Hand-over note: plunger dial indicator

I visited a maker of machined shafts and housings. They check runout, flatness and height against a master, at the machine and on multi-gauge fixtures. They and our dealers want a plunger dial indicator with a round dial, about 200,000 a year.

What it must do
- Read 0.01 mm over a 10 mm range and show which whole millimetre it is in. Error at most 0.02 mm over the range, reversals included.
- Be readable at arm's length: hundredths at least 1.25 mm apart on the dial.
- Let the operator put zero anywhere, keep it there, and see both tolerance limits at a glance.
- Press on the work with 0.4 to 1.5 N. Mostly the tip points down, sometimes up.
- Keep its zero when the plunger is let go from full lift. Take a 100 N push on the tip at the end of travel.

What it must fit
- Stem 8 h6. Their slit holders are 12 mm wide, sit against the case and are tightened to 1.5 N m (M5). The plunger must still run free.
- Contact points with the usual M2.5 thread.
- Stands with a 6 mm bolt through a 5 mm thick lug, 20 mm behind the plunger. The bolt lies across the plunger on some stands and parallel to it on others.
- Dial centre 65 mm above the work with the plunger out, within 0.5 mm.
- Gauges side by side at 75 mm pitch, each at most 200 g, as they ride on light arms.

Surroundings: 0 to 40 C, dust, oil mist, some splashes, no immersion.

Cost: 12 euros to make, at most.

Our shop is a precision instrument works. Its finest gear hob is module 0.3, and its moulds have no unscrewing cores.

The designer's answer:

**What 0.01 mm on a readable dial asks for**

One turn of the hand per millimetre gives 100 divisions. At 1.25 mm each they need a scale radius of at least 20 mm. A 40 mm case leaves a scale of about 17 mm radius and fails; an 80 mm case is wider than the 75 mm pitch. I choose a 57 mm bezel with ticks ending at 25.1 mm radius. Even at the inner end of the longest tick, 22.1 mm out, the spacing is 2π × 22.1 / 100 = 1.39 mm.

**From 10 mm of stroke to ten turns**

A single pinion on the rack would need a 1 mm pitch circumference, about one tooth at module 0.3. So there are two stages. The rack turns a 10-tooth pinion once in 10 mm, and a 70-tooth gear on that arbor drives a 7-tooth centre pinion ten times as fast. The slow arbor also carries the millimetre hand.

A module 0.3 tooth normally has a pitch of 0.942 mm, which would give 9.42 mm a turn. I cut the rack at 1 mm pitch with 27.5 degree flanks instead. Its base pitch, 1 × cos 27.5° = 0.887 mm, then matches the pinion's, π × 0.3 × cos 20° = 0.886 mm. The steeper flank has a price: the 0.01 mm that the bushes allow sideways reads as 0.01 × tan 27.5° = 0.005 mm.

**Taking out the backlash**

A second 70-tooth gear also meshes with the centre pinion, and a hairspring on its arbor keeps the same flanks in contact both ways. On the centre arbor the spring would wind ten and a half turns over the stroke; here it winds just over one. Its torque rises from 0.1 to 0.24 N mm.

**When the plunger snaps back**

With the gear fixed to its arbor, the teeth would stop the whole train whenever the spindle stops dead. A friction clutch would spare them but lose the zero. So the large gear turns freely on the rack pinion's journal, and a wound spring holds a dog on the gear against a driver pressed on the arbor. The preload is about 0.9 N mm, nearly four times the hairspring's most, so in measuring the two turn as one. After a shock the dog swings away and returns to the same stop. Its 330 degrees equal 9.2 mm of the 10.5 mm travel.

**Spindle, stops and measuring force**

The spindle is hardened 420 stainless, 4.79 mm in diameter, in two bronze bushes with 0.01 mm of play. A pin through it runs in a frame slot with 0.05 mm of clearance, about 15 mm out, which limits rotation to 0.2 degrees.

Both stops act on the upper bush: a screw head on the way out, the spring's anchor pin on the way in. The teeth take neither. At 100 N the pin, which stands out on one side only, sees 100 / 3.14 = 32 MPa of shear and at most 100 × 0.9 / 0.785 = 115 MPa of bending; at 45 HRC it bears several hundred. The bush's bond sees 100 / (π × 7 × 5.8) = 0.8 MPa; the stem's, 7.8 mm long, sees less. Retaining compound usually holds over 5 MPa.

The return spring has 31 coils of 0.2 mm wire, 2.6 mm outside, at 0.037 N/mm. Stretched 16.2 to 26.5 mm it pulls 0.60 to 0.98 N. It leans 14 degrees at rest and 10 at full lift, so 0.58 to 0.97 N of that acts along the spindle. The tip-up position sets this: a spring with 0.34 N at rest would leave only 0.16 N on the work. At full lift the wire sees 8 × 0.98 × 2.4 / (π × 0.2³) = 750 MPa of shear, and its hooks about 1,630 MPa of bending. Spring wire this thin has a strength of about 2,800 MPa and bears 45% of it in shear, 1,260 MPa, and 75% in bending, 2,100 MPa. At full lift, tip down, the spindle's weight adds 0.14 N and the hairspring 0.24 / 1.59 = 0.15 N, so 1.26 N before friction.

A closed cap covers the spindle's top. Airtight, it would add about 1.5 N as the spindle enters, so a groove along the upper bush vents it into the case.

The lower bush is only 2.5 mm long and lies at the stem's mouth. A holder level with the bezel's rim leaves 16.9 − 12 = 4.9 mm of stem free; a 6 mm bush would reach under its grip.

**Setting zero without losing the millimetres**

If the whole dial turned, the millimetre scale would turn away from its hand. So the dial is split at 17 mm radius. The inner disc is keyed to the frame; the outer ring is bonded in the bezel and turns with it. The millimetre scale reaches 11 + 5.5 = 16.5 mm from the centre, just inside the seam.

A greased O-ring under the bezel gives drag, keeps out dust and serves as the snap that holds the bezel on. A strap clamp presses on the bezel's skirt to lock it. Two sprung markers clip over the rim for the limits. They are mirror images, each with its tip on the edge that faces the other. At rest the long hand stands 0.1 mm before zero, so contact with the work shows.

**Materials for 200 g and 12 euros**

The bezel holds about 3.6 cm³. In brass that is 31 g and the gauge would weigh about 206 g; in glass-filled PBT it is 6 g, and moulding gives the 100 grip ribs for nothing.

A frame milled from solid would spend its cost on chips. Die-cast zinc needs cutting only at the bearing seats, spigot, O-ring groove, guide slot and holes. It asks for 1 to 1.5 degrees of draft, and 0.6 in the clamp's dovetail. The back is cast too, with its lug; four screws at 90 degrees let it go on in either direction.

**Making the small parts**

- Stem, bushes, pillars, hubs and arbors are turned. The arbors are then hardened and ground. The two with pinions are hobbed first, so the necks beside their teeth stay below the root circle.
- Plates, hands, dials and driver are stamped from strip. Bearing seats are reamed afterwards, and the bridge's bends have an inner radius of one thickness.
- Gears are blanked from 0.5 mm sheet and hobbed; the large gear's dog is bent up from one of its holes.
- Clamp bracket and strap are sintered, each with one section along the pressing direction. The clamp screw is cold-headed.
- Return spring, buffer spring and hairspring are coiled from round or flat wire.
- Cap, bezel, markers and crystal are moulded. With no unscrewing cores, the cap's thread is tapped.
- Bought: ruby jewels, carbide ball, O-ring, pins and dowels, the M3 x 5 stop screw, and eight M2 screws, all 6 mm long.

**Order of assembly**

The lower bush is set in the stem's mouth with its adhesive still soft. Stem and upper bush go into the frame with retaining compound, and a mandrel through both bushes keeps them in line while the bond sets. Spindle, pins, stop screw, contact point and return spring follow.

The movement is built between its plates, the hairspring wound three quarters of a turn and the train pinned through a hole in the main plate. It slides into the rack, and two dowels set the mesh: one in a round hole, one in a slot that points at it. Then come the inner dial, the O-ring, the dial spring and the bezel. The hands are pressed on with an anvil under the bridge, and the crystal is bonded. The clamp's bracket slides into its dovetail from the rear, before the back covers it. Back, cap, clamp plate, screw and markers finish it.

**Check against the brief**

- Range: met, 10.5 mm of travel, 10.4 mm of it past zero.
- Error of 0.02 mm: to be tested; the rack is not ground after hardening.
- Divisions: met, 1.39 mm at the closest. Neither scale carries figures: hundredths are counted from the longer ticks at every five and ten, millimetres anticlockwise from the top of the small scale.
- Zero and locking: zero met, as the bezel turns all the way round; locking not shown. The clamp's strap has little reserve at 0.2 N m: the screw pulls with about 0.2 / (0.2 × 0.0025) = 400 N and bends it to about 220 MPa at its hole. Some sintered stainless yields below that, so a stronger grade must be named or the strap thickened.
- Tolerance limits: met. The markers are 4.8 mm wide. With tips in their middle they would touch about 10 degrees apart and miss bands below 0.03 mm. So each facing edge runs along a radius, which puts the tip 20.3 × 2.4 / 26.6 = 1.8 mm off the middle, and the two can meet.
- Force: to be tested. Tip down, it starts at an estimated 0.58 + 0.14 + 0.06 for the hairspring − 0.09 for friction = 0.69 N, and peaks at 1.26 + 0.11 = 1.37 N. Tip up, with the spindle's weight against the spring, it starts at 0.69 − 2 × 0.14 = 0.41 N. Both ends are so near the limits that they must be measured: a return spring 2% weak uses up the 0.01 N of reserve tip up. Coiled springs commonly vary by 10%, so this one must be sorted by force, or redrawn with more preload and a lower rate.
- Release from full lift: to be tested; the estimated overrun is 290 of 330 degrees, with a mean force of about 0.92 N behind the snap. This is the price of enough force tip up: the spring with 0.34 N at rest would overrun by 220 degrees. A hard blow through the whole stroke, such as a drop on the tip, can bottom the coupling. That stays open until the shock on the teeth is worked out; it may take a stiffer buffer spring or a lighter long hand.
- 100 N at the end of travel: met in strength, by the stresses above. How far the pin marks the bronze bush is to be tested.
- Stem and holder: 8 h6 and length met; free running at 1.5 N m to be tested. A holder gripping within 4 mm of the stem's end can pinch the spindle.
- M2.5 thread and lug: met, with a 6.5 mm hole 20 mm behind the spindle, in both directions.
- Dial centre: met, 65.2 mm.
- Pitch: met, about 66 mm with a marker at the side and the clamp loosened.
- Mass: met, 181 g.
- Surroundings: to be tested, at 0 and 40 C too, as cold stiffens the coupling's grease. The spindle has no boot, and the O-ring's squeeze, 11% as drawn, may fall to about 3% at the tolerances: a splash guard, not a pressure seal.
- Cost: not costed; it must be, against the 12 euros, before release. Cast frame, moulded bezel, stamped plates and standard pins and screws serve it.

design.py (build123d, millimetres) builds the pieces and their assembly, and ends with product, the parts list, where each made piece names the folder of its shop programs. Its other words: bodies: what moves as one, the first standing still; joins: how the copies of a body hold; joints: a tree, each at 0 in the pose drawn; stops: copies that meet at the end of a range; couples: gears, screws, belts and cables; followers: pushed along until they touch; springs: their two ends; order: each copy with the way it comes from, and how far; show: about six seconds of the product at work; stands: false if it is held, hung or bolted down; mounted: what a wall, door or bench holds; comes_out: pulls right out; yearly: how many are made in a year; spec: the ratings, loads, sizes and flows of such a product. Part 1 of 2:

FILE: design.py
"""Plunger dial indicator, 0.01 mm x 10 mm.

Gauge axes: origin on the spindle behind the dial's centre, x to the right, y up the spindle, z toward the reader."""
from math import acos, atan2, cos, degrees, pi, radians, sin, sqrt, tan

from build123d import *


# Fits, on the diameter, and edges
RUN, FINE_RUN, SPINDLE_PLAY, PRESS = 0.03, 0.01, 0.01, 0.02
END_PLAY, EDGE, LEAD = 0.05, 0.2, 0.4
DRAFT, CORE_DRAFT, FINE_DRAFT = 1, 1.5, 0.6

# Spindle group
TIP, TRAVEL = 65.2, 10.5
SPINDLE_D, SPINDLE_FOOT, SPINDLE_TOP = 4.8, -58, 34.2
POINT_THREAD, POINT_PITCH, POINT_SHANK = 2.5, 0.45, 5  # M2.5 x 0.45, the standard contact point thread
POINT_D, POINT_KNURL, POINT_L, POINT_NOSE_D, BALL_D = 5, 3.8, 6.6, 3.6, 2.5
KNURL_STARTS, KNURL_LEAD, KNURL_DEPTH = 16, 16, 0.2
RELIEF_D, RELIEF_L = 1.9, 1.2
STOP_THREAD, STOP_PITCH, STOP_SCREW_L = 3, 0.5, 5
END_TAP, END_DRILL = 6, 7.5
PIN_D, GUIDE_PIN_L, GUIDE_PIN_Y, SPRING_PIN_L, PIN_SUNK = 2, 18, -6, 8, 0.2
PIN_HEAD, PIN_NECK_D, PIN_NECK_L = 1, 1.2, 0.8  # DIN 1469
STEM_D, STEM_END = 8, -45.4  # 8 h6, the standard stem for gauge holders
SEAT_D, SEAT_IN, STEM_IN, SEAT_OUT, SPOT_D, STEM_BORE = 7, 20.5, 18.5, 26.3, 10, 5.2
BUSH_D, BUSH_L, BUSH_END, BUSH_RELIEF_D, BUSH_LAND, FLANGE_D, FLANGE_T = 6.4, 2.5, 19.5, 5, 6, 9.5, 0.8
VENT_W, VENT_R = 1, 2.55
CAP_THREAD, CAP_PITCH, CAP_THREAD_L, CAP_TAP, CAP_DRILL = 8, 0.75, 5, 5.6, 7  # M8 x 0.75
CAP_BORE, CAP_WALL, BUSH_NECK_D = 7.1, 1.1, 6.8
CAP_TOP, CAP_DOME, CAP_STEP, CAP_BASE_D, CAP_D, CAP_RIBS, CAP_RIB_H = 48.6, 0.3, 36.2, 10.6, 9, 48, 0.2
CAP_FOOT = SEAT_OUT + FLANGE_T
SPRING_PIN_Y = BUSH_END - TRAVEL - PIN_D / 2
SPRING_D, SPRING_WIRE, SPRING_COILS, SPRING_FREE, SPRING_Z = 2.6, 0.2, 31, 6.5, -4.2

# Frame and back
BACK, SPLIT, BOSS_TOP, SHOULDER, PLATE_Z, RIM = -6, -2.5, 5, 6.4, 8.5, 11.3  # levels along z
FRAME_R, CAVITY_R, SPIGOT_R = 27, 23.4, 25.8
BOSS_W, POST_W, POST_R, POST_ANGLE, CORNER = 12, 5, 20.5, 30, 0.8
RIB_X, RIB_W, RIB_FOOT, SLOT_DEPTH, SLOT_W, SLOT_CUTTER = 14, 4, -8.5, 2.7, 2.05, 10
PEG, LEDGE_W = (5.9, -16), 4.4
GROOVE_D, GROOVE_W, ORING_CORD, ORING_SQUEEZE, ORING_Z = 49.6, 1.8, 1.5, 0.17, 9
KEY_W, KEY_L, KEY_R = 2, 1.2, 24.8
SCREW_D, SCREW_PITCH, SCREW_HOLE, POST_TAP = 2, 0.4, 2.3, 5.8
DOWEL_L, DOWEL_DEPTH, DOWEL_REAM, DOWEL_SLOT_L = 6, 4, 5, 2.3
BACK_R, BACK_T, BACK_SEAT, COUNTERBORE = 26.75, 2.4, 1.6, 4.4
LUG_Z, LUG_W, LUG_T, LUG_HOLE = -20, 16, 5, 6.5  # the standard lug for a 6 mm stand bolt

# Gear train: the rack pinion turns once in 10 mm, the centre pinion ten times as fast
MM_A_TURN, RACK_GAPS, RACK_FLANK, RACK_LINE, BACKLASH, RACK_BACKLASH = 10, range(-12, 3), 27.5, 2.1, 0.015, 0.04
MODULE, CENTRES = 0.3, 11
# Teeth, pressure angle, profile shift and tip diameter; the rack's flank gives it the rack pinion's base pitch
RACK_PINION_CUT, CENTRE_PINION_CUT, GEAR_CUT = (10, 20, 0.3, 3.78), (7, 25, 0.35, 2.8), (70, 25, -1.95, 20.18)
RATIO = GEAR_CUT[0] / CENTRE_PINION_CUT[0]
RACK_PITCH = MM_A_TURN / RACK_PINION_CUT[0]
RACK_ROOT = RACK_LINE - (RACK_PITCH / 4 + RACK_BACKLASH / 2) / tan(radians(RACK_FLANK))
OFFSET = RACK_LINE + MM_A_TURN / (2 * pi)
TAKE_UP = (OFFSET, sqrt(CENTRES**2 - OFFSET**2))
COUNTER = (-TAKE_UP[0], -TAKE_UP[1])
TRAIN_ANGLE = degrees(atan2(TAKE_UP[1], TAKE_UP[0]))
ARBORS = [COUNTER, (0, 0), TAKE_UP]

# Movement
PLATE_R, PLATE_T, BRIDGE_Z, FOOT_Z = 22.6, 1, 3, -4.2
BRIDGE_PAD, FOOT_PAD, FOOT_PLAY, TAB_X, TAB_W, TAB_Y = 3.5, 2.2, 0.2, -8.8, 6, -5.8
PILLAR_R, PILLAR_D, PILLAR_SPIGOT, PILLAR_RIM_D = 11, 4.5, 3.2, 4
JEWEL_D, JEWEL_BORE, JEWEL_RIM_D, JEWEL_RIM_T = 2, 1, 2.5, 0.2
JEWEL_SEAT = JEWEL_D - PRESS
ARBOR_D, TAKE_UP_SEAT, PINION_NECK, PINION_OVER, RACK_PINION_FACE = 1.8, 1.5, 1.5, 0.4, (-2.1, 3)
GEAR_Z, GEAR_T, GEAR_HOLE, GEAR_HOLE_R, GEAR_HOLES, LOCK_HOLE = 5.6, 0.5, 4.4, 6, 5, 2
COLLET_D, HAIR_Z, HAIR_T, HAIR_W, HAIR_HOLE = 3, 4.9, 0.1, 0.5, 0.6
HAIR_START, HAIR_KINK = 0.6, 0.3
HAIR_RADII = [2.4 + 0.35 * k for k in range(12)] + [7.5, 8]  # half turns; the last two stand off, so that no coils touch as it winds
HAIR_TAIL, HAIR_ANGLE, HAIR_PRELOAD = 8, 215, 270
STUD_D, STUD_L, STUD_OVER, STUD_DK, STUD_K, STUD_C = 1.6, 6, 1.7, 2.8, 1, 0.48  # ISO 8746

# Shock coupling: a wound spring holds the large gear's dog against the driver on the rack pinion
JOURNAL_D, SLEEVE_D, SLEEVE_NECK, SLEEVE_HEAD_D, SLEEVE_HEAD_T = 2.2, 3, 3.6, 4.6, 0.2
DRIVER_T, DRIVER_ARM, DRIVER_W, DOG_W, DOG_TOP = 1, 7.4, 1.5, 1.9, 8.15
BUFFER_WIRE, BUFFER_Z, BUFFER_HOLE, BUFFER_START, BUFFER_BEND, BUFFER_LEG = 0.3, 7.7, 0.4, 0.1, 0.6, 1.2
BUFFER_RADII, BUFFER_PRELOAD, BUFFER_SWING = [2 + 0.32 * k for k in range(14)], 120, 330
DRIVER_Z = GEAR_Z + GEAR_T + SLEEVE_HEAD_T + END_PLAY

# Dials and hands; angles on the dial run clockwise from the top
DIAL_T, DIAL_R, SEAM_R, DIAL_GAP, WINDOW_R, ARBOR_HOLE = 0.5, 25.6, 17, 0.5, 25.2, 2.2
DIAL_SPRING_R, DIAL_SPRING_W, DIAL_SPRING_T, DIAL_SPRING_FREE = 25.5, 6, 0.2, 10
DIVISIONS, TICK_R, TICK_L, TICK_W, TICK_DEPTH = 100, 25.1, (1.7, 2.4, 3), 0.2, 0.15
COUNTER_R, COUNTER_TICK = 5.5, 0.8
HAND_T, HAND_ANGLE = 0.25, -36
LONG_HAND, LONG_ROOT, LONG_HUB, LONG_Z = 24.6, 1.7, 5.1, 14.1
SHORT_HAND, SHORT_ROOT, SHORT_HUB, SHORT_Z, HAND_TIP = 5.3, 1.3, 2.8, 12.7, 0.3
HUB_T, HUB_NECK, PIPE_D, PIPE_L, BURR_OVER, BURR_T, STAKE_T = 0.55, 2.1, 1.6, 0.7, 0.7, 0.25, 0.35
OUTER_DIAL_Z = RIM + DIAL_T + DIAL_GAP

# Bezel, crystal and markers
BEZEL_R, BAND_R, LIP_R, CRYSTAL_R, BEZEL_RIBS, BEZEL_RIB_D = 28.5, 28, 27.6, 26.7, 100, 1.3
SKIRT_R, BEZEL_BORE_R, MOUTH_R, MOUTH_ANGLE = 27.5, 25.95, 26.45, 20
BAND_Z, BAND_TOP, CRYSTAL_Z, CRYSTAL_T, LIP = 11.5, 16, 15.6, 2, 18.4  # levels along z
CRYSTAL_GAP, GATE_FLAT = 0.2, 0.5
MARKER_ANGLES, MARKER_W, MARKER_R, MARKER_TIP_R, MARKER_TIP_W, MARKER_NECK_W = (46.5, -48), 4.8, 31.2, 20.3, 1.2, 3.4
MARKER_T, MARKER_TOOTH, MARKER_GRIP, MARKER_CATCH = 1.2, 0.5, 0.2, 0.4

# Bezel clamp
CLAMP_ANGLE, BRACKET_W, BRACKET_TOP, STRAP_W, STRAP_TOP, STRAP_STEP = 60, 10, 31, 5.3, 33.1, 31.6
DOVETAIL_Y, DOVETAIL_W, DOVETAIL_END, DOVETAIL_ANGLE, DOVETAIL_PLAY = 25, 7, 5.5, 30, 0.15
CHANNEL_Y, CLAMP_Z, STRAP_T, STRAP_HOLE = 29, 3, 3.7, 2.8
HEEL, TOE = (-5.5, -4), (7.3, 9)  # from and to along z
KNOB_D, KNOB_H, KNOB_DOME, NECK_D, NECK_L = 7.6, 2.3, 0.6, 3.8, 2.1
KNOB_CUT = (24, 25, 0, KNOB_D)  # the knob's straight knurl, cut like the gears' teeth
CLAMP_THREAD, CLAMP_PITCH, CLAMP_SHANK = 2.5, 0.45, 7.5

UP = (Align.CENTER, Align.CENTER, Align.MIN)
DOWN = (Align.CENTER, Align.CENTER, Align.MAX)


def polar(r, angle):
    return r * cos(radians(angle)), r * sin(radians(angle))


def slope(length, angle):
    return length * tan(radians(angle))


def spiral_end(radii):
    """Where half turns of these radii end on the x axis, after they set out from the first radius."""
    return radii[0] - 2 * (sum(radii[::2]) - sum(radii[1::2]))


POSTS = [polar(POST_R, POST_ANGLE + 90 * k) for k in range(4)]
PLATE_SCREWS, DOWELS = POSTS[::2], POSTS[1::2]
PILLARS = [polar(PILLAR_R, TRAIN_ANGLE + a) for a in (90, -90)]
LOCK = polar(CENTRES + GEAR_HOLE_R, TRAIN_ANGLE)
HAIR_EYE_R = (STUD_OVER + RUN + HAIR_T) / 2
HAIR_END = Vector(spiral_end(HAIR_RADII) + HAIR_EYE_R, -HAIR_TAIL - HAIR_KINK)
STUD = tuple(Vector(TAKE_UP) + HAIR_END.rotate(Axis.Z, HAIR_ANGLE))[:2]
DOG_R = spiral_end(BUFFER_RADII) + BUFFER_BEND


def turned(outline):
    """A body of revolution about z, from its half section as (radius, z)."""
    with BuildPart() as body:
        with BuildSketch(Plane.XZ):
            Polygon(*outline, align=None)
        revolve(axis=Axis.Z)
    return body.part


def stepped(start, steps, tip=0.1):
    """The half section of a shaft from z = start: each step is (diameter, z of its end). Both ends are chamfered."""
    side, z = [], start
    for d, end in steps:
        side += [(d / 2, z), (d / 2, end)]
        z = end
    first, last = side[0][0], side[-1][0]
    return [(0, start), (first - tip, start), (first, start + tip), *side[1:-1], (last, z - tip), (last - tip, z), (0, z)]


def serrated(d, depth, count):
    """The corners of a straight knurl."""
    return [polar(d / 2 - depth * low, (k + at) * 360 / count) for k in range(count) for at, low in ((-0.2, 0), (0.2, 0), (0.5, 1))]


def toothed(teeth, pressure, shift, tip_d):
    """The face of an involute spur gear, a tooth on +x."""
    pitch, alpha = MODULE * teeth / 2, radians(pressure)
    base, tip, root = pitch * cos(alpha), tip_d / 2, pitch - MODULE * (1.25 - shift)

    def half(r):
        roll = acos(min(base / r, 1))
        return degrees((pi / 2 + 2 * shift * tan(alpha) - BACKLASH / MODULE) / teeth + tan(alpha) - alpha - tan(roll) + roll)

    low = max(base, root)
    with BuildSketch() as face:
        with BuildLine():
            for k in range(teeth):
                a, following = k * 360 / teeth, (k + 1) * 360 / teeth
                for side in (-1, 1):
                    ThreePointArc(*(polar(r, a + side * half(r)) for r in (low, (low + tip) / 2, tip)))
                    if root < base:
                        Line(*(polar(r, a + side * half(r)) for r in (root, base)))
                Line(polar(tip, a - half(tip)), polar(tip, a + half(tip)))
                Line(polar(root, a + half(root)), polar(root, following - half(root)))
        make_face()
    return face.sketch


def dovetail(lift, top):
    """The corners of the clamp's dovetail, from lift above its floor up to y = top, from right to left."""
    right = [(DOVETAIL_W / 2 - slope(y - DOVETAIL_Y, DOVETAIL_ANGLE), y) for y in (top, DOVETAIL_Y + lift)]
    return right + [(-x, y) for x, y in reversed(right)]


def frame_opening(level, bosses=True, rib=False):
    """The frame's opening at a level, between screw posts, bearing bosses and guide rib."""
    with BuildSketch() as opening:
        Circle(CAVITY_R)
        with PolarLocations(POST_R + POST_W / 2, 4, POST_ANGLE):
            SlotCenterToCenter(POST_W, POST_W, mode=Mode.SUBTRACT)
        if bosses:
            with Locations((0, SEAT_IN + BOSS_W / 2), (0, -STEM_IN - BOSS_W / 2)):
                RectangleRounded(BOSS_W, BOSS_W, CORNER, mode=Mode.SUBTRACT)
        if rib:
            with Locations((RIB_X, RIB_FOOT)):
                RectangleRounded(RIB_W, POSTS[0][1] - RIB_FOOT, CORNER, align=Align.MIN, mode=Mode.SUBTRACT)
                RectangleRounded(CAVITY_R, RIB_W, CORNER, align=Align.MIN, mode=Mode.SUBTRACT)
            with Locations((PEG[0] - LEDGE_W / 2, PEG[1] + LEDGE_W / 2)):  # ledge for the spring's anchor pin
                RectangleRounded(POSTS[3][0] - PEG[0] + LEDGE_W / 2, BOSS_W, CORNER, align=(Align.MIN, Align.MAX), mode=Mode.SUBTRACT)
        offset(amount=-CORNER)  # in and out again rounds the inside corners
        offset(amount=CORNER + slope(level - SPLIT, CORE_DRAFT))
    return opening.sketch


def frame_casting():
    # The frame as it leaves the die
    with BuildPart() as casting:
        add(turned([(0, BACK), (FRAME_R - slope(SHOULDER - BACK, DRAFT), BACK), (FRAME_R, SHOULDER), (FRAME_R - slope(RIM - SHOULDER, DRAFT), RIM), (0, RIM)]))
        for start, end, features in ((SPLIT, BACK, {}), (SPLIT, -SPLIT, {"rib": True}), (-SPLIT, BOSS_TOP, {}), (BOSS_TOP, PLATE_Z, {"bosses": False})):
            with BuildSketch(Plane.XY.offset(start)):
                add(frame_opening(start, **features))
            extrude(amount=end - start, taper=-CORE_DRAFT, mode=Mode.SUBTRACT)
        with Locations((0, 0, PLATE_Z)):
            Cone(*(CAVITY_R + slope(z - SPLIT, CORE_DRAFT) for z in (PLATE_Z, RIM)), RIM - PLATE_Z, align=UP, mode=Mode.SUBTRACT)
        with Locations((KEY_R, 0, RIM), (-KEY_R, 0, RIM)):  # keys for the inner dial
            Box(KEY_L, KEY_W, DIAL_T, align=UP)
        with BuildSketch(Plane.XY.offset(DOVETAIL_END).rotated((0, 0, -CLAMP_ANGLE))):
            Polygon(*reversed(dovetail(0, FRAME_R + 0.5)), align=None)
        extrude(amount=BACK - DOVETAIL_END, taper=-FINE_DRAFT, mode=Mode.SUBTRACT)
    return casting.part


SPIGOT = [(SPIGOT_R - LEAD / 2, RIM), (SPIGOT_R, RIM - LEAD), (SPIGOT_R, SHOULDER)]
SLOT_PATH = [(RIB_X + SLOT_DEPTH - SLOT_CUTTER / 2, y) for y in (RIB_FOOT, GUIDE_PIN_Y + TRAVEL + LEAD)]


def make_frame():
    with BuildPart() as frame:
        add(frame_casting())
        add(turned([*SPIGOT, (FRAME_R + 1, SHOULDER), (FRAME_R + 1, RIM)]), mode=Mode.SUBTRACT)
        with BuildSketch(Plane.XY.offset(ORING_Z)):  # O-ring groove
            Circle(FRAME_R)
            Circle(GROOVE_D / 2, mode=Mode.SUBTRACT)
        extrude(amount=GROOVE_W / 2, both=True, mode=Mode.SUBTRACT)
        for side in (Plane.XZ, Plane.ZX):  # seats for stem and upper bush
            with Locations(side.offset(SEAT_OUT)):
                Cylinder(SPOT_D / 2, FRAME_R, align=UP, mode=Mode.SUBTRACT)
                Cylinder(SEAT_D / 2, SEAT_OUT - STEM_IN + 1, align=DOWN, mode=Mode.SUBTRACT)
        with BuildSketch():  # guide slot, open at its foot
            SlotArc(Edge.make_line(*SLOT_PATH), SLOT_CUTTER)
        extrude(amount=SLOT_W / 2, both=True, mode=Mode.SUBTRACT)
        with Locations(*[(x, y, BACK) for x, y in POSTS]):
            Cylinder((SCREW_D - SCREW_PITCH) / 2, PLATE_Z - BACK, align=UP, mode=Mode.SUBTRACT)
            Cylinder(SCREW_D / 2, POST_TAP, align=UP, mode=Mode.SUBTRACT)
        for places, d, depth in ((PLATE_SCREWS, SCREW_D, POST_TAP), (DOWELS, PIN_D, DOWEL_REAM)):
            with Locations(*[(x, y, PLATE_Z) for x, y in places]):
                Cylinder(d / 2, depth, align=DOWN, mode=Mode.SUBTRACT)
        with Locations(PEG):
            Cylinder(PIN_D / 2, -2 * BACK, mode=Mode.SUBTRACT)
    return frame.part


def make_back():
    # Cover and lug
    face = BACK - BACK_T
    with BuildPart() as back:
        with BuildSketch(Plane.XY.offset(face)):
            Rectangle(LUG_T + 2 * slope(face - LUG_Z, DRAFT), 2 * LUG_W)
        extrude(amount=LUG_Z - LUG_W / 2 - face - 1, taper=DRAFT)
        with BuildSketch(Plane.YZ):
            with BuildLine():
                y, z = polar(LUG_W / 2, -2 * DRAFT)
                root = y + slope(face - LUG_Z - z, 2 * DRAFT)
                ThreePointArc((-y, LUG_Z + z), (0, LUG_Z - LUG_W / 2), (y, LUG_Z + z))
                Polyline((y, LUG_Z + z), (root, face), (-root, face), (-y, LUG_Z + z))
            make_face()
        extrude(amount=LUG_T, both=True, mode=Mode.INTERSECT)
        add(turned([(0, face), (BACK_R - LEAD, face), (BACK_R, face + LEAD), (BACK_R, BACK), (0, BACK)]))
        fillet(back.faces().filter_by(Plane.XY).sort_by(Axis.Z)[0].inner_wires()[0].edges(), CORNER)
        with Locations(*[(x, y, face) for x, y in POSTS]):
            Cylinder(SCREW_HOLE / 2, BACK_T, align=UP, mode=Mode.SUBTRACT)
            Cylinder(COUNTERBORE / 2, BACK_T - BACK_SEAT, align=UP, mode=Mode.SUBTRACT)
        with Locations(Plane.YZ * Pos(0, LUG_Z)):
            Cylinder(LUG_HOLE / 2, LUG_W, mode=Mode.SUBTRACT)
    return back.part


# Pieces along the spindle have their own z along it, from the dial's centre.
STEM = stepped(STEM_END, [(STEM_D, -SEAT_OUT), (SEAT_D + PRESS, -STEM_IN)], EDGE)
LOWER_BUSH = stepped(STEM_END, [(BUSH_D - RUN, STEM_END + BUSH_L)], EDGE)
CAP_THREAD_SPAN = (CAP_FOOT + RELIEF_L, CAP_FOOT + CAP_THREAD_L)
UPPER_BUSH = stepped(BUSH_END, [(SEAT_D + PRESS, SEAT_OUT), (FLANGE_D, CAP_FOOT), (BUSH_NECK_D, CAP_THREAD_SPAN[0]), (CAP_THREAD, CAP_THREAD_SPAN[1]),
                                (BUSH_NECK_D, SPINDLE_TOP)], EDGE)
UPPER_BUSH[-5] = (CAP_THREAD / 2, CAP_THREAD_SPAN[1] - LEAD)  # the thread's lead-in
SPINDLE = stepped(SPINDLE_FOOT, [(SPINDLE_D - SPINDLE_PLAY, SPINDLE_TOP)], EDGE)
SPINDLE_ENDS = [(SPINDLE_FOOT, 1, POINT_THREAD, POINT_PITCH), (SPINDLE_TOP, -1, STOP_THREAD, STOP_PITCH)]


def bored(outline, d):
    with BuildPart() as sleeve:
        add(turned(outline))
        Hole(d / 2, TIP)
    return sleeve.part


def drilled(d, depth):
    """A blind hole from z = 0 upward, with the drill's point."""
    return turned([(0, 0), (d / 2, 0), (d / 2, depth), (0, depth + slope(d / 2, 31))])


def make_stem():
    # Lightly pressed into the frame with retaining compound, which holds as the zinc relaxes; so is the upper bush
    with BuildPart() as stem:
        add(bored(STEM, STEM_BORE))
        with Locations((0, 0, STEM_END)):
            Cylinder(BUSH_D / 2, BUSH_L, align=UP, mode=Mode.SUBTRACT)
    return stem.part


def make_lower_bush():
    # Both bushes are honed to their spindle. This one is bonded on a mandrel through the other, so that they are in line and the stem keeps its size
    # It is short and lies at the stem's mouth, clear of where a holder squeezes the stem
    return bored(LOWER_BUSH, SPINDLE_D)

def make_upper_bush():
    # The bore is relieved as far as the press fit closes it, to beyond the flange
    with BuildPart() as bush:
        add(bored(UPPER_BUSH, SPINDLE_D))
        with Locations((0, 0, BUSH_END)):
            Cylinder(BUSH_RELIEF_D / 2, SPINDLE_TOP - BUSH_LAND - BUSH_END, align=UP, mode=Mode.SUBTRACT)
            # A groove along the bore vents the cap into the case as the spindle moves
            Box(VENT_R, VENT_W, SPINDLE_TOP - BUSH_END, align=(Align.MIN, Align.CENTER, Align.MIN), mode=Mode.SUBTRACT)
    return bush.part

def make_spindle():
    with BuildPart() as spindle:
        add(turned(SPINDLE))
        for z, way, thread, pitch in SPINDLE_ENDS:
            with Locations(Plane((0, 0, z), z_dir=(0, 0, way))):
                add(drilled(thread - pitch, END_DRILL), mode=Mode.SUBTRACT)
                Cylinder(thread / 2, END_TAP, align=UP, mode=Mode.SUBTRACT)
        with BuildSketch(Plane.XZ):  # rack
            depth = SPINDLE_D / 2 - RACK_ROOT
            with Locations(*[(-RACK_ROOT, COUNTER[1] + k * RACK_PITCH) for k in RACK_GAPS]):
                Polygon((0, 0), (-depth, slope(depth, RACK_FLANK)), (-depth, -slope(depth, RACK_FLANK)), align=None)
        extrude(amount=SPINDLE_D, both=True, mode=Mode.SUBTRACT)
        with Locations(Plane.YZ * Pos(0, GUIDE_PIN_Y), Plane.XZ * Pos(0, SPRING_PIN_Y)):
            Cylinder(PIN_D / 2, 2 * SPINDLE_D, mode=Mode.SUBTRACT)
    return spindle.part


POINT = [(0, -POINT_L), (POINT_NOSE_D / 2, -POINT_L), *stepped(-POINT_KNURL, [(POINT_D, 0), (RELIEF_D, RELIEF_L), (POINT_THREAD, POINT_SHANK)], 0.3)[2:]]
BALL_Z = -TIP - SPINDLE_FOOT + BALL_D / 2
BALL_SEAT_D = BALL_D - PRESS
BALL_SEAT = POINT_L + BALL_Z + BALL_D / 2 / cos(radians(31)) - slope(BALL_SEAT_D / 2, 31)


def knurl_groove(lefthand):
    r, foot, high = POINT_D / 2 - KNURL_DEPTH, -POINT_L, 2 * KNURL_DEPTH
    with BuildPart() as groove:
        with BuildLine():
            Helix(KNURL_LEAD, POINT_L + 1, r, (0, 0, foot), lefthand=lefthand)
        with BuildSketch(Plane.XZ):
            Polygon((r, foot), (r + high, foot - high), (r + high, foot + high), align=None)
        sweep(is_frenet=True)
    return groove.part


def make_contact_point():
    # From hardened and tempered bar: its neck bears 0.5 N m
    with BuildPart() as point:
        add(turned(POINT))
        for lefthand in (False, True):
            with PolarLocations(0, KNURL_STARTS):
                add(knurl_groove(lefthand), mode=Mode.SUBTRACT)
        with Locations((0, 0, -POINT_L)):
            add(drilled(BALL_SEAT_D, BALL_SEAT), mode=Mode.SUBTRACT)
    return point.part


def cap_moulding():
    top, brim = CAP_TOP - CAP_WALL, CAP_TOP - CAP_DOME
    r = CAP_D / 2 - slope(brim - CAP_STEP, CORE_DRAFT)
    with BuildPart() as cap:
        for z, d in ((CAP_FOOT, CAP_BASE_D), (CAP_STEP, CAP_BASE_D - 2 * slope(CAP_STEP - CAP_FOOT, DRAFT))):
            with BuildSketch(Plane.XY.offset(z)):
                Polygon(*serrated(d, CAP_RIB_H * d / CAP_BASE_D, CAP_RIBS), align=None)
        loft(ruled=True)
        add(turned([(CAP_D / 2, CAP_STEP), (CAP_BASE_D / 2, CAP_STEP - 1), (CAP_BASE_D / 2, CAP_STEP)]), mode=Mode.SUBTRACT)
        with BuildSketch(Plane.XZ) as crown:
            with BuildLine():
                Polyline((0, CAP_TOP), (0, CAP_STEP), (CAP_D / 2, CAP_STEP), (r, brim))
                TangentArc((0, CAP_TOP), (r, brim), tangent=(1, 0))
            make_face()
            fillet(crown.vertices().group_by(Axis.Y)[1], LEAD)
        revolve(axis=Axis.Z)
        with Locations((0, 0, CAP_FOOT)):
            Cone(CAP_BORE / 2, CAP_BORE / 2 - slope(top - CAP_FOOT, DRAFT), top - CAP_FOOT, align=UP, mode=Mode.SUBTRACT)
    return cap.part


def make_cap():
    with BuildPart() as cap:
        add(cap_moulding())
        with Locations((0, 0, CAP_FOOT)):
            add(drilled(CAP_THREAD - CAP_PITCH, CAP_DRILL), mode=Mode.SUBTRACT)
            Cylinder(CAP_THREAD / 2, CAP_TAP, align=UP, mode=Mode.SUBTRACT)
    return cap.part


SPRING_WAY = (Vector(0, SPRING_PIN_Y) - Vector(PEG)).normalized()
SPRING_LOW = Vector(*PEG, SPRING_Z) + SPRING_WAY * PIN_D / 2
SPRING_HIGH = Vector(0, SPRING_PIN_Y, SPRING_Z) - SPRING_WAY * PIN_D / 2
SPRING_L = (SPRING_HIGH - SPRING_LOW).length


def make_return_spring():
    with BuildPart() as spring:
        Cylinder(SPRING_D / 2, SPRING_L, align=UP)
        Hole(SPRING_D / 2 - SPRING_WIRE)
    return spring.part


DOWEL_HOLE, DOWEL_SLOT_ANGLE = PIN_D + FINE_RUN, POST_ANGLE + 90
PLATE_SEATS = [(DOWELS[1:], DOWEL_HOLE), (ARBORS, JEWEL_SEAT), (PILLARS, PILLAR_SPIGOT)]


def make_main_plate():
    # Two dowels set the depth of the rack's mesh: one in a hole near the rack pinion, one in a slot that points at that hole.
    # A pin through the lock hole holds the wound train until they are in
    with BuildPart() as plate:
        with BuildSketch(Plane.XY.offset(PLATE_Z)):
            Circle(PLATE_R)
            for places, d in ((PLATE_SCREWS, SCREW_HOLE), ([LOCK], LOCK_HOLE), ([STUD], STUD_D), *PLATE_SEATS):
                with Locations(*places):
                    Circle(d / 2, mode=Mode.SUBTRACT)
            with Locations(DOWELS[0]):
                SlotOverall(DOWEL_SLOT_L, DOWEL_HOLE, DOWEL_SLOT_ANGLE, mode=Mode.SUBTRACT)
        extrude(amount=PLATE_T)
    return plate.part


def bridge_deck():
    """The flat of the bridge, up to its first bend."""
    with BuildSketch() as deck:
        with Locations(*PILLARS, TAKE_UP):
            Circle(BRIDGE_PAD)
        Polygon(*[tuple(Vector(p) + Vector(polar(BRIDGE_PAD, TRAIN_ANGLE + a)))[:2] for p, a in
                  ((PILLARS[1], 180), (PILLARS[1], -46), (TAKE_UP, -46), (TAKE_UP, 46), (PILLARS[0], 46), (PILLARS[0], 180))], align=None)
        with Locations((TAB_X, TAB_Y + PLATE_T)):
            Rectangle(TAB_W, -TAB_Y, align=Align.MIN)
    return deck.sketch


def bridge_foot():
    """The flat of the lowered bracket, from its bend on."""
    with BuildSketch() as foot:
        with Locations((TAB_X, TAB_Y - 2 * PLATE_T)):
            Rectangle(TAB_W, TAB_Y - 2 * PLATE_T - COUNTER[1] + FOOT_PAD, align=(Align.MIN, Align.MAX))
        with Locations(COUNTER):
            Circle(FOOT_PAD)
    return foot.sketch


def joggle():
    """The bracket's wall between its two bends, as (y, z)."""
    t = PLATE_T
    with BuildSketch() as side:
        with BuildLine():
            FilletPolyline((TAB_Y + 2 * t, BRIDGE_Z + t / 2), (TAB_Y - t / 2, BRIDGE_Z + t / 2), (TAB_Y - t / 2, FOOT_Z + t / 2), (TAB_Y - 3 * t, FOOT_Z + t / 2), radius=1.5 * t)
        trace(line_width=t)
    return side.sketch


def make_bridge():
    with BuildPart() as bridge:
        for z, flat in ((BRIDGE_Z, bridge_deck()), (FOOT_Z, bridge_foot())):
            with BuildSketch(Plane.XY.offset(z)):
                add(flat)
            extrude(amount=PLATE_T, dir=(0, 0, 1))
        with BuildSketch(Plane.YZ.offset(TAB_X)):
            add(joggle())
        extrude(amount=TAB_W, dir=(1, 0, 0))
        for places, d in ((ARBORS, JEWEL_SEAT), (PILLARS, PILLAR_SPIGOT)):
            with Locations(*places):
                Hole(d / 2)
    return bridge.part


PIVOT = JEWEL_BORE - FINE_RUN
HUB_BORE = PIVOT - PRESS
STAND_OFF = JEWEL_RIM_T + END_PLAY
REAR_SHOULDER, FRONT_SHOULDER = BRIDGE_Z + PLATE_T + STAND_OFF, PLATE_Z - STAND_OFF
PILLAR = stepped(BRIDGE_Z + 0.1, [(PILLAR_SPIGOT - RUN, BRIDGE_Z + PLATE_T), (PILLAR_D, PLATE_Z), (PILLAR_SPIGOT + PRESS, PLATE_Z + PLATE_T),
                                  (PILLAR_RIM_D, PLATE_Z + PLATE_T + STAKE_T)])
RACK_PINION = stepped(FOOT_Z, [(PIVOT, FOOT_Z + PLATE_T + STAND_OFF + FOOT_PLAY), (PINION_NECK, RACK_PINION_FACE[0]), (RACK_PINION_CUT[-1], RACK_PINION_FACE[1]),
                               (JOURNAL_D - FINE_RUN, DRIVER_Z), (ARBOR_D + PRESS, FRONT_SHOULDER), (PIVOT, SHORT_Z + HAND_T + HUB_T)])
CENTRE_PINION_FACE = (GEAR_Z - PINION_OVER, GEAR_Z + GEAR_T + PINION_OVER)
CENTRE_PINION = stepped(BRIDGE_Z, [(PIVOT, REAR_SHOULDER), (PINION_NECK, CENTRE_PINION_FACE[0]), (CENTRE_PINION_CUT[-1], CENTRE_PINION_FACE[1]),
                                   (PINION_NECK, FRONT_SHOULDER), (PIVOT, LONG_Z + HAND_T + HUB_T + 0.1)])
TAKE_UP_ARBOR = stepped(BRIDGE_Z, [(PIVOT, REAR_SHOULDER), (COLLET_D, GEAR_Z), (TAKE_UP_SEAT + PRESS, FRONT_SHOULDER), (PIVOT, PLATE_Z + PLATE_T)])


def make_pillar():
    # Tapped through, and staked over the main plate
    return bored(PILLAR, SCREW_D)


def pinion(outline, face, teeth):
    with BuildPart() as arbor:
        add(turned(outline))
        with BuildSketch(Plane.XY.offset(face[0])):
            Circle(CENTRES)
            add(teeth, mode=Mode.SUBTRACT)
        extrude(amount=face[1] - face[0], dir=(0, 0, 1), mode=Mode.SUBTRACT)
    return arbor.part


def make_rack_pinion():
    with BuildPart() as arbor:
        add(pinion(RACK_PINION, RACK_PINION_FACE, toothed(*RACK_PINION_CUT)))
        with Locations(Rot(0, 0, TRAIN_ANGLE) * Plane.YZ.location * Pos(0, BUFFER_Z)):  # for the buffer spring's leg
            Hole(BUFFER_HOLE / 2)
    return arbor.part


def make_centre_pinion():
    return pinion(CENTRE_PINION, CENTRE_PINION_FACE, toothed(*CENTRE_PINION_CUT))


def make_take_up_arbor():
    # Its collar is the hairspring's collet
    with BuildPart() as arbor:
        add(turned(TAKE_UP_ARBOR))
        with Locations(Plane.YZ * Pos(0, HAIR_Z)):
            Hole(HAIR_HOLE / 2)
    return arbor.part


def gear(bore):
    with BuildPart() as wheel:
        with BuildSketch(Plane.XY.offset(GEAR_Z)):
            add(toothed(*GEAR_CUT))
            Circle(bore / 2, mode=Mode.SUBTRACT)
            with PolarLocations(GEAR_HOLE_R, GEAR_HOLES):
                Circle(GEAR_HOLE / 2, mode=Mode.SUBTRACT)
        extrude(amount=GEAR_T, dir=(0, 0, 1))
    return wheel.part


def dog_side():
    """The dog, a tongue bent up in one of the large gear's holes, as (x, z)."""
    level = GEAR_Z + GEAR_T / 2
    with BuildSketch() as side:
        with BuildLine():
            FilletPolyline((GEAR_HOLE_R + GEAR_HOLE / 2 + EDGE, level), (DOG_R, level), (DOG_R, DOG_TOP), radius=1.5 * GEAR_T)
        trace(line_width=GEAR_T)
    return side.sketch


def make_large_gear():
    with BuildPart() as wheel:
        add(gear(SLEEVE_NECK))
        with BuildSketch(Plane.XZ):
            add(dog_side())
        extrude(amount=DOG_W / 2, both=True)
    return wheel.part


def make_take_up_gear():
    return gear(TAKE_UP_SEAT)


def hub_outline(start, pipe, neck, seat, head, top):
    """A hub's pipe, the burr staked up behind the sheet that it carries between the two levels of seat, and its head."""
    return stepped(start, [(pipe, seat[0] - BURR_T), (neck + BURR_OVER, seat[0]), (neck, seat[1]), (head, top)])


GEAR_HUB = hub_outline(RACK_PINION_FACE[1], SLEEVE_D, SLEEVE_NECK, (GEAR_Z, GEAR_Z + GEAR_T), SLEEVE_HEAD_D, DRIVER_Z - END_PLAY)


def make_gear_hub():
    # It turns on the rack pinion's journal, between the teeth and the driver, in a damping grease
    return bored(GEAR_HUB, JOURNAL_D)


def driver_blank():
    with BuildSketch() as blank:
        Circle(DOG_W / 2 + DRIVER_W)
        with Locations((-DRIVER_W / 2, DOG_W / 2)):
            RectangleRounded(DRIVER_ARM + DRIVER_W / 2, DRIVER_W, EDGE, align=Align.MIN)
    return blank.sketch


def make_driver():
    # Its arm is the stop that the large gear always comes back to
    with BuildPart() as driver:
        with BuildSketch(Plane.XY.offset(DRIVER_Z)):
            add(driver_blank())
            Circle(ARBOR_D / 2, mode=Mode.SUBTRACT)
        extrude(amount=DRIVER_T)
    return driver.part


def spiral_run(start, kink, radii, tail, eye):
    """From the arbor outward: a straight length, then a bend's clockwise angle and its radius."""
    return [(radii[0] - kink - start, 90, kink), *[(0, 180, r) for r in radii], (tail, -180, eye)]


HAIR_RUN = spiral_run(HAIR_START, HAIR_KINK, HAIR_RADII, HAIR_TAIL, HAIR_EYE_R)
BUFFER_RUN = [*spiral_run(BUFFER_START, BUFFER_BEND, BUFFER_RADII, 0, BUFFER_BEND), (BUFFER_LEG, 0, 0)]


def spiral(start, run, section):
    with BuildPart() as spring:
        with BuildLine():
            at, way = Vector(start, 0), Vector(1, 0)
            for length, angle, radius in run:
                if length:
                    at = Line(at, at + way * length) @ 1
                if angle:
                    arc = JernArc(at, way, radius, -angle)
                    at, way = arc @ 1, arc % 1
        with BuildSketch(Plane.YZ.offset(start)):
            add(section)
        sweep()
    return spring.part


def make_hairspring():
    return spiral(HAIR_START, HAIR_RUN, Rectangle(HAIR_T, HAIR_W))


def make_buffer_spring():
    # Hooked round the dog, it presses with 0.9 N mm. A blow or a snap back winds it, to 3.5 N mm at most, and it brings the gear home
    return spiral(BUFFER_START, BUFFER_RUN, Circle(BUFFER_WIRE / 2))


# Ticks as (angle, outer radius, length)
SCALE = [(90 + k * 360 / DIVISIONS, TICK_R, TICK_L[(k % 5 == 0) + (k % 10 == 0)]) for k in range(DIVISIONS)]
COUNTER_SCALE = [(90 + k * 360 / MM_A_TURN, COUNTER_R, COUNTER_TICK) for k in range(MM_A_TURN)]


TICK = [(0, DIAL_T - TICK_DEPTH), (TICK_W / 2, DIAL_T), (-TICK_W / 2, DIAL_T)]


def ticks(marks):
    """The vee grooves of a scale."""
    with BuildPart() as grooves:
        for length in {length for _, _, length in marks}:
            with BuildSketch(*[Plane.YZ.rotated((0, 0, angle)).offset(r) for angle, r, long in marks if long == length]):
                Polygon(*TICK, align=None)
            extrude(amount=-length)
    return grooves.part


def counter_scale():
    with BuildPart() as grooves:
        add(ticks(COUNTER_SCALE))
        add(turned([(COUNTER_R + r, z) for r, z in TICK]))
    return Pos(COUNTER) * grooves.part


def inner_dial_blank():
    with BuildSketch() as blank:
        Circle(DIAL_R)
        with PolarLocations(KEY_R + KEY_L / 2, 2):
            Rectangle(2 * KEY_L + 0.3, KEY_W + 0.25, mode=Mode.SUBTRACT)
    return blank.sketch


def make_inner_dial():
    with BuildPart() as dial:
        with BuildSketch():
            add(inner_dial_blank())
            with Locations(*ARBORS[:2]):
                Circle(ARBOR_HOLE / 2, mode=Mode.SUBTRACT)
        extrude(amount=DIAL_T)
        add(counter_scale(), mode=Mode.SUBTRACT)
    return dial.part


OUTER_DIAL_R = BEZEL_BORE_R - 0.1


def make_outer_dial():
    # Centred by the bezel's bore and bonded on its ledge
    with BuildPart() as dial:
        Cylinder(OUTER_DIAL_R, DIAL_T, align=UP)
        Hole(SEAM_R)
        add(ticks(SCALE), mode=Mode.SUBTRACT)
    return dial.part


def make_dial_spring():
    # A bowed ring between the dials: it holds the inner one on the frame's rim
    end = DIAL_GAP - DIAL_SPRING_T
    with BuildPart() as spring:
        with BuildSketch(Plane.XZ):
            with BuildLine():
                for z in (0, DIAL_SPRING_T):
                    ThreePointArc((-DIAL_R, z + end), (0, z), (DIAL_R, z + end))
                for x in (-DIAL_R, DIAL_R):
                    Line((x, end), (x, DIAL_GAP))
            make_face()
        extrude(amount=DIAL_R, both=True)
        Cylinder(DIAL_SPRING_R, 4 * DIAL_GAP, mode=Mode.INTERSECT)
        Hole(DIAL_SPRING_R - DIAL_SPRING_W)
    return spring.part


def hand_blank(length, root, hub):
    with BuildSketch() as blank:
        Circle(hub / 2)
        Polygon((root / 2, 0), (HAND_TIP / 2, length), (-HAND_TIP / 2, length), (-root / 2, 0), align=None)
    return blank.sketch


def hand(length, root, hub):
    with BuildPart() as blade:
        extrude(hand_blank(length, root, hub), HAND_T)
        Hole(HUB_NECK / 2)
    return blade.part


def make_long_hand():
    return hand(LONG_HAND, LONG_ROOT, LONG_HUB)


def make_short_hand():
    return hand(SHORT_HAND, SHORT_ROOT, SHORT_HUB)


LONG_HUB_SIDE, SHORT_HUB_SIDE = [hub_outline(-BURR_T - PIPE_L, PIPE_D, HUB_NECK, (0, HAND_T), d, HAND_T + HUB_T) for d in (LONG_HUB, SHORT_HUB)]


def hand_hub(outline):
    # Only the thin pipe grips the pivot: it gives, and goes on with about 55 N
    with BuildPart() as hub:
        add(bored(outline, HUB_BORE))
        with Locations((0, 0, -BURR_T)):
            Cylinder(JEWEL_BORE / 2, BURR_T + HAND_T + HUB_T, align=UP, mode=Mode.SUBTRACT)
    return hub.part


def make_long_hub():
    return hand_hub(LONG_HUB_SIDE)


def make_short_hub():
    return hand_hub(SHORT_HUB_SIDE)


LEDGE_Z = OUTER_DIAL_Z + DIAL_T
TRACK_R = GROOVE_D / 2 + ORING_CORD - ORING_SQUEEZE
# The mouth leads the O-ring in; the bead behind its track snaps over it and keeps the bezel on
BEZEL_INSIDE = [(MOUTH_R, SHOULDER + END_PLAY), (BEZEL_BORE_R, SHOULDER + slope(MOUTH_R - BEZEL_BORE_R, 90 - MOUTH_ANGLE)),
                *[(r, ORING_Z + dz) for r, dz in ((BEZEL_BORE_R, -0.85), (TRACK_R, -0.4), (TRACK_R, 0.4), (BEZEL_BORE_R, 0.85))],
                (BEZEL_BORE_R - slope(LEDGE_Z - ORING_Z, FINE_DRAFT), LEDGE_Z), (WINDOW_R, LEDGE_Z)]

# The band is undercut at 45 degrees for the markers' hooks
MARKER_TRACK = [(SKIRT_R, BAND_Z), (BEZEL_R - EDGE, BAND_Z), (BEZEL_R - EDGE - MARKER_CATCH, BAND_Z + MARKER_CATCH), (SKIRT_R, BAND_Z + MARKER_CATCH)]

def make_bezel():
    with BuildPart() as bezel:
        with BuildSketch(Plane.XZ) as section:
            Polygon(*reversed([*BEZEL_INSIDE, (WINDOW_R + slope(CRYSTAL_Z - LEDGE_Z, DRAFT), CRYSTAL_Z), (CRYSTAL_R, CRYSTAL_Z), (CRYSTAL_R, LIP), (LIP_R, LIP),
                               (BAND_R - slope(BAND_TOP - BAND_Z, DRAFT), BAND_TOP), (BAND_R, BAND_Z), (SKIRT_R, BAND_Z),
                               (SKIRT_R - slope(BAND_Z - SHOULDER, FINE_DRAFT), SHOULDER + END_PLAY)]), align=None)
            fillet(section.vertices().group_by(Axis.Y)[-1].sort_by(Axis.X)[-1], 0.5)
        revolve(axis=Axis.Z)
        with Locations((0, 0, BAND_Z)), PolarLocations(BEZEL_R - BEZEL_RIB_D / 2, BEZEL_RIBS):
            Cone(BEZEL_RIB_D / 2, BEZEL_RIB_D / 2 - slope(BAND_TOP - BAND_Z, DRAFT), BAND_TOP - BAND_Z, align=UP)
        add(turned(MARKER_TRACK), mode=Mode.SUBTRACT)
    return bezel.part


def make_crystal():
    with BuildPart() as crystal:
        Cylinder(CRYSTAL_R - CRYSTAL_GAP, CRYSTAL_T, align=UP)
        chamfer(crystal.edges().sort_by(Axis.Z)[-1], LEAD)
        # A flat on the rim, over the bezel's ledge, keeps the gate's vestige off the bezel
        split(bisect_by=Plane.YZ.offset(CRYSTAL_R - CRYSTAL_GAP - GATE_FLAT), keep=Keep.BOTTOM)
    return crystal.part


def limit_marker(side):
    """A springy C that pinches the bezel's rim from front and rear; its tooth stands inside the lip, its hook in the undercut behind the ribs."""
    tooth, inside, hook = sqrt(CRYSTAL_R**2 - MARKER_W**2 / 4), MARKER_R - MARKER_T, BAND_Z + MARKER_GRIP
    front, rear, under = LIP + MARKER_T, hook - MARKER_T, LIP - MARKER_TOOTH
    with BuildPart() as marker:
        with BuildSketch(Plane.YZ) as section:
            Polygon((MARKER_TIP_R, under), (tooth, under), (tooth, LIP), (inside, LIP), (inside, hook), *[(r, z + MARKER_GRIP) for r, z in MARKER_TRACK[1:3]],
                    (SKIRT_R, hook - LEAD), (SKIRT_R, rear), (MARKER_R, rear), (MARKER_R, front), (tooth, front), (MARKER_TIP_R, under + 0.9), align=None)
            for y, radius in ((inside, MARKER_T), (MARKER_R, 2 * MARKER_T)):
                fillet(section.vertices().filter_by_position(Axis.X, y - EDGE, y + EDGE), radius)
        extrude(amount=MARKER_W / 2, both=True)
        with BuildSketch():
            # The edge that faces the other marker, on the right for side = 1, runs along a radius, so that the two tips can meet
            lean, neck = MARKER_W / 2 / tooth, WINDOW_R + 0.3
            outline = [(lean * MARKER_TIP_R, MARKER_TIP_R), (MARKER_W / 2, tooth), (MARKER_W / 2, MARKER_R), (-MARKER_W / 2, MARKER_R), (-MARKER_W / 2, tooth),
                       (lean * neck - MARKER_NECK_W, neck), (lean * MARKER_TIP_R - MARKER_TIP_W, MARKER_TIP_R)]
            Polygon(*[(side * x, y) for x, y in outline[::side]], align=None)
        extrude(amount=front, mode=Mode.INTERSECT)
    return marker.part


def make_upper_marker():
    return limit_marker(-1)


def make_lower_marker():
    return limit_marker(1)


BRACKET_ENDS = (BACK + 0.1, DOVETAIL_END - 0.1)


def bracket_section():
    under, channel = FRAME_R + DOVETAIL_PLAY, STRAP_W / 2 + 0.15
    ear = [(channel, CHANNEL_Y), (channel, BRACKET_TOP), (BRACKET_W / 2, BRACKET_TOP), (BRACKET_W / 2, under)]
    with BuildSketch() as section:
        Polygon(*reversed([*ear, *dovetail(DOVETAIL_PLAY, under), *[(-x, y) for x, y in reversed(ear)]]), align=None)
        fillet([v for v in section.vertices().group_by(Axis.Y)[-1] if abs(v.X) > channel + 1], CORNER)
    return section.sketch


def make_clamp_bracket():
    # The tightened screw draws it up against the dovetail's flanks
    with BuildPart() as bracket:
        with BuildSketch(Plane.XY.offset(BRACKET_ENDS[0])):
            add(bracket_section())
        extrude(amount=BRACKET_ENDS[1] - BRACKET_ENDS[0], dir=(0, 0, 1))
        with Locations(Plane.XZ * Pos(0, CLAMP_Z)):
            Hole(CLAMP_THREAD / 2, STRAP_TOP)
    return bracket.part


def strap_section():
    """The clamp plate's side, as (y, z)."""
    under, toe = STRAP_TOP - STRAP_T, SKIRT_R - slope(BAND_Z - TOE[1], FINE_DRAFT)
    with BuildSketch() as section:
        Polygon((CHANNEL_Y, HEEL[0]), (STRAP_TOP, HEEL[0]), (STRAP_TOP, TOE[1] - CORNER), (STRAP_STEP, TOE[1] - CORNER), (STRAP_STEP, TOE[1]), (toe, TOE[1]),
                (toe, TOE[0]), (under, TOE[0]), (under, HEEL[1] + LEAD), (CHANNEL_Y, HEEL[1]), align=None)
        fillet(section.vertices().group_by(Axis.X)[-1], CORNER)
        fillet(section.vertices().filter_by_position(Axis.X, under - EDGE, under + EDGE).sort_by(Axis.Y)[-1], LEAD)
    return section.sketch


def make_clamp_plate():
    """A strap clamp: its heel stands in the bracket's channel, its toe on the bezel's skirt."""
    with BuildPart() as strap:
        with BuildSketch(Plane.YZ):
            add(strap_section())
        extrude(amount=STRAP_W / 2, both=True)
        with Locations(Plane.XZ * Pos(0, CLAMP_Z)):
            Hole(STRAP_HOLE / 2, STRAP_TOP)
    return strap.part


def make_clamp_screw():
    # Its cold-extruded, rolled shank is as strong as class A2-70
    brim = NECK_L + KNOB_H
    with BuildPart() as screw:
        with BuildSketch(Plane.XZ):
            with BuildLine():
                Polyline((0, brim + KNOB_DOME), *stepped(-CLAMP_SHANK, [(CLAMP_THREAD, 0), (NECK_D, NECK_L), (KNOB_D, brim)], 0.3)[:-4],
                         (KNOB_D / 2 - 0.3, NECK_L), (KNOB_D / 2, NECK_L + 0.3), (KNOB_D / 2, brim))
                TangentArc((0, brim + KNOB_DOME), (KNOB_D / 2, brim), tangent=(1, 0))
            make_face()
        revolve(axis=Axis.Z)
        with BuildSketch(Plane.XY.offset(NECK_L)):
            Circle(KNOB_D)
            add(toothed(*KNOB_CUT), mode=Mode.SUBTRACT)
        extrude(amount=KNOB_H + KNOB_DOME, mode=Mode.SUBTRACT)
    return screw.part


def pan_screw(d, length, head_d, head_h):
    """ISO 7045, cross recess."""
    with BuildPart() as screw:
        add(turned(stepped(-length, [(d, 0), (head_d, head_h)], 0.12 * d)))
        with Locations((0, 0, head_h)), PolarLocations(0, 2, angular_range=180):
            Box(d, d / 5, head_h / 2, align=DOWN, mode=Mode.SUBTRACT)
    return screw.part


def pin(length):
    # A dowel, or a grooved pin without the three grooves that make it tight in a drilled hole
    return turned(stepped(0, [(PIN_D, length)], EDGE))


def make_anchor_pin():
    neck = PIN_NECK_L / 2
    return turned(stepped(-neck - PIN_HEAD, [(PIN_D, -neck), (PIN_NECK_D, neck), (PIN_D, SPRING_PIN_L - neck - PIN_HEAD)], EDGE))


def make_stud_pin():
    with BuildPart() as pin:
        with BuildSketch():
            Circle(STUD_D / 2)
            for side in (-17, 17):  # a ridge stands up on both sides of each groove
                with PolarLocations(STUD_OVER / 2 - 0.07 * STUD_D, 3, start_angle=side - 90):
                    Circle(0.07 * STUD_D)
            with PolarLocations(STUD_D / 2, 3, start_angle=-90):
                Rectangle(0.2 * STUD_D, 0.2 * STUD_D, rotation=45, mode=Mode.SUBTRACT)
        extrude(amount=-(STUD_L - STUD_C))
        with Locations((0, 0, -STUD_L + STUD_C / 2)):
            Cone(0.38 * STUD_D, 0.49 * STUD_D, STUD_C)
        with BuildSketch(Plane.XZ):
            with BuildLine():
                TangentArc((0, STUD_K), (STUD_DK / 2, 0), tangent=(1, 0))
                Polyline((STUD_DK / 2, 0), (0, 0), (0, STUD_K))
            make_face()
        revolve(axis=Axis.Z)
    return pin.part


def make_jewel():
    return bored(stepped(-JEWEL_RIM_T, [(JEWEL_RIM_D, 0), (JEWEL_D, PLATE_T)], END_PLAY), JEWEL_BORE)


GAUGE = Location((0, 0, TIP), (90, 0, 0))
AXIAL = Pos(0, 0, TIP)
CLAMP = GAUGE * Rot(0, 0, -CLAMP_ANGLE)
KNOB = CLAMP * Location((0, STRAP_TOP, CLAMP_Z), (-90, 0, 0))
ON_COUNTER, ON_TAKE_UP = GAUGE * Pos(COUNTER), GAUGE * Pos(TAKE_UP)
COUPLING = ON_COUNTER * Rot(0, 0, TRAIN_ANGLE)
BUFFER = COUPLING * Pos(0, 0, BUFFER_Z)
HAIR = ON_TAKE_UP * Location((0, 0, HAIR_Z), (0, 0, HAIR_ANGLE))
LONG = GAUGE * Location((0, 0, LONG_Z), (0, 0, -HAND_ANGLE))
SHORT = ON_COUNTER * Location((0, 0, SHORT_Z), (0, 0, HAND_ANGLE / MM_A_TURN))
JEWELS = [Pos(*p, PLATE_Z) for p in ARBORS] + [Location((*p, z + PLATE_T), (180, 0, 0)) for p, z in zip(ARBORS, (FOOT_Z, BRIDGE_Z, BRIDGE_Z))]

if __name__ == "__main__":
    jewel, pillar, anchor, dowel = make_jewel(), make_pillar(), make_anchor_pin(), pin(DOWEL_L)
    screw = pan_screw(SCREW_D, 6, 4, 1.6)
    assembly = Compound(children=[
        GAUGE * make_frame(),  # Frame-1
        GAUGE * make_back(),  # Back-1
        AXIAL * make_stem(),  # Stem-1
        AXIAL * make_lower_bush(),  # Lower bush-1
        AXIAL * make_upper_bush(),  # Upper bush-1
        AXIAL * make_cap(),  # Cap-1
        AXIAL * make_spindle(),  # Spindle-1
        AXIAL * Pos(0, 0, SPINDLE_FOOT) * make_contact_point(),  # Contact point-1
        Pos(0, 0, BALL_D / 2) * Sphere(BALL_D / 2),  # Ball-1
        AXIAL * Pos(0, 0, SPINDLE_TOP) * pan_screw(STOP_THREAD, STOP_SCREW_L, 5.6, 2.4),  # Stop screw-1
        GAUGE * Location((PIN_SUNK - SPINDLE_D / 2, GUIDE_PIN_Y, 0), (0, 90, 0)) * pin(GUIDE_PIN_L),  # Guide pin-1
        *[GAUGE * Pos(*p, SPRING_Z) * anchor for p in ((0, SPRING_PIN_Y), PEG)],  # Spring anchor pin
        GAUGE * Plane(SPRING_LOW, z_dir=SPRING_WAY).location * make_return_spring(),  # Return spring-1
        GAUGE * make_main_plate(),  # Main plate-1
        GAUGE * make_bridge(),  # Bridge-1
        *[GAUGE * Pos(p) * pillar for p in PILLARS],  # Pillar
        *[GAUGE * place * jewel for place in JEWELS],  # Jewel
        ON_COUNTER * make_rack_pinion(),  # Rack pinion-1
        COUPLING * make_large_gear(),  # Large gear-1
        COUPLING * make_gear_hub(),  # Gear hub-1
        COUPLING * make_driver(),  # Driver-1
        BUFFER * make_buffer_spring(),  # Buffer spring-1
        GAUGE * Rot(0, 0, TRAIN_ANGLE) * make_centre_pinion(),  # Centre pinion-1
        ON_TAKE_UP * Rot(0, 0, HAIR_ANGLE) * make_take_up_arbor(),  # Take-up arbor-1
        ON_TAKE_UP * Rot(0, 0, TRAIN_ANGLE + 180 / GEAR_CUT[0]) * make_take_up_gear(),  # Take-up gear-1
        HAIR * make_hairspring(),  # Hairspring-1
        GAUGE * Pos(*STUD, PLATE_Z + PLATE_T) * make_stud_pin(),  # Stud-1
        GAUGE * Pos(0, 0, RIM) * make_inner_dial(),  # Inner dial-1
        GAUGE * Pos(0, 0, RIM + DIAL_T) * make_dial_spring(),  # Dial spring-1
        GAUGE * Pos(0, 0, OUTER_DIAL_Z) * make_outer_dial(),  # Outer dial-1
        LONG * make_long_hand(),  # Long hand-1
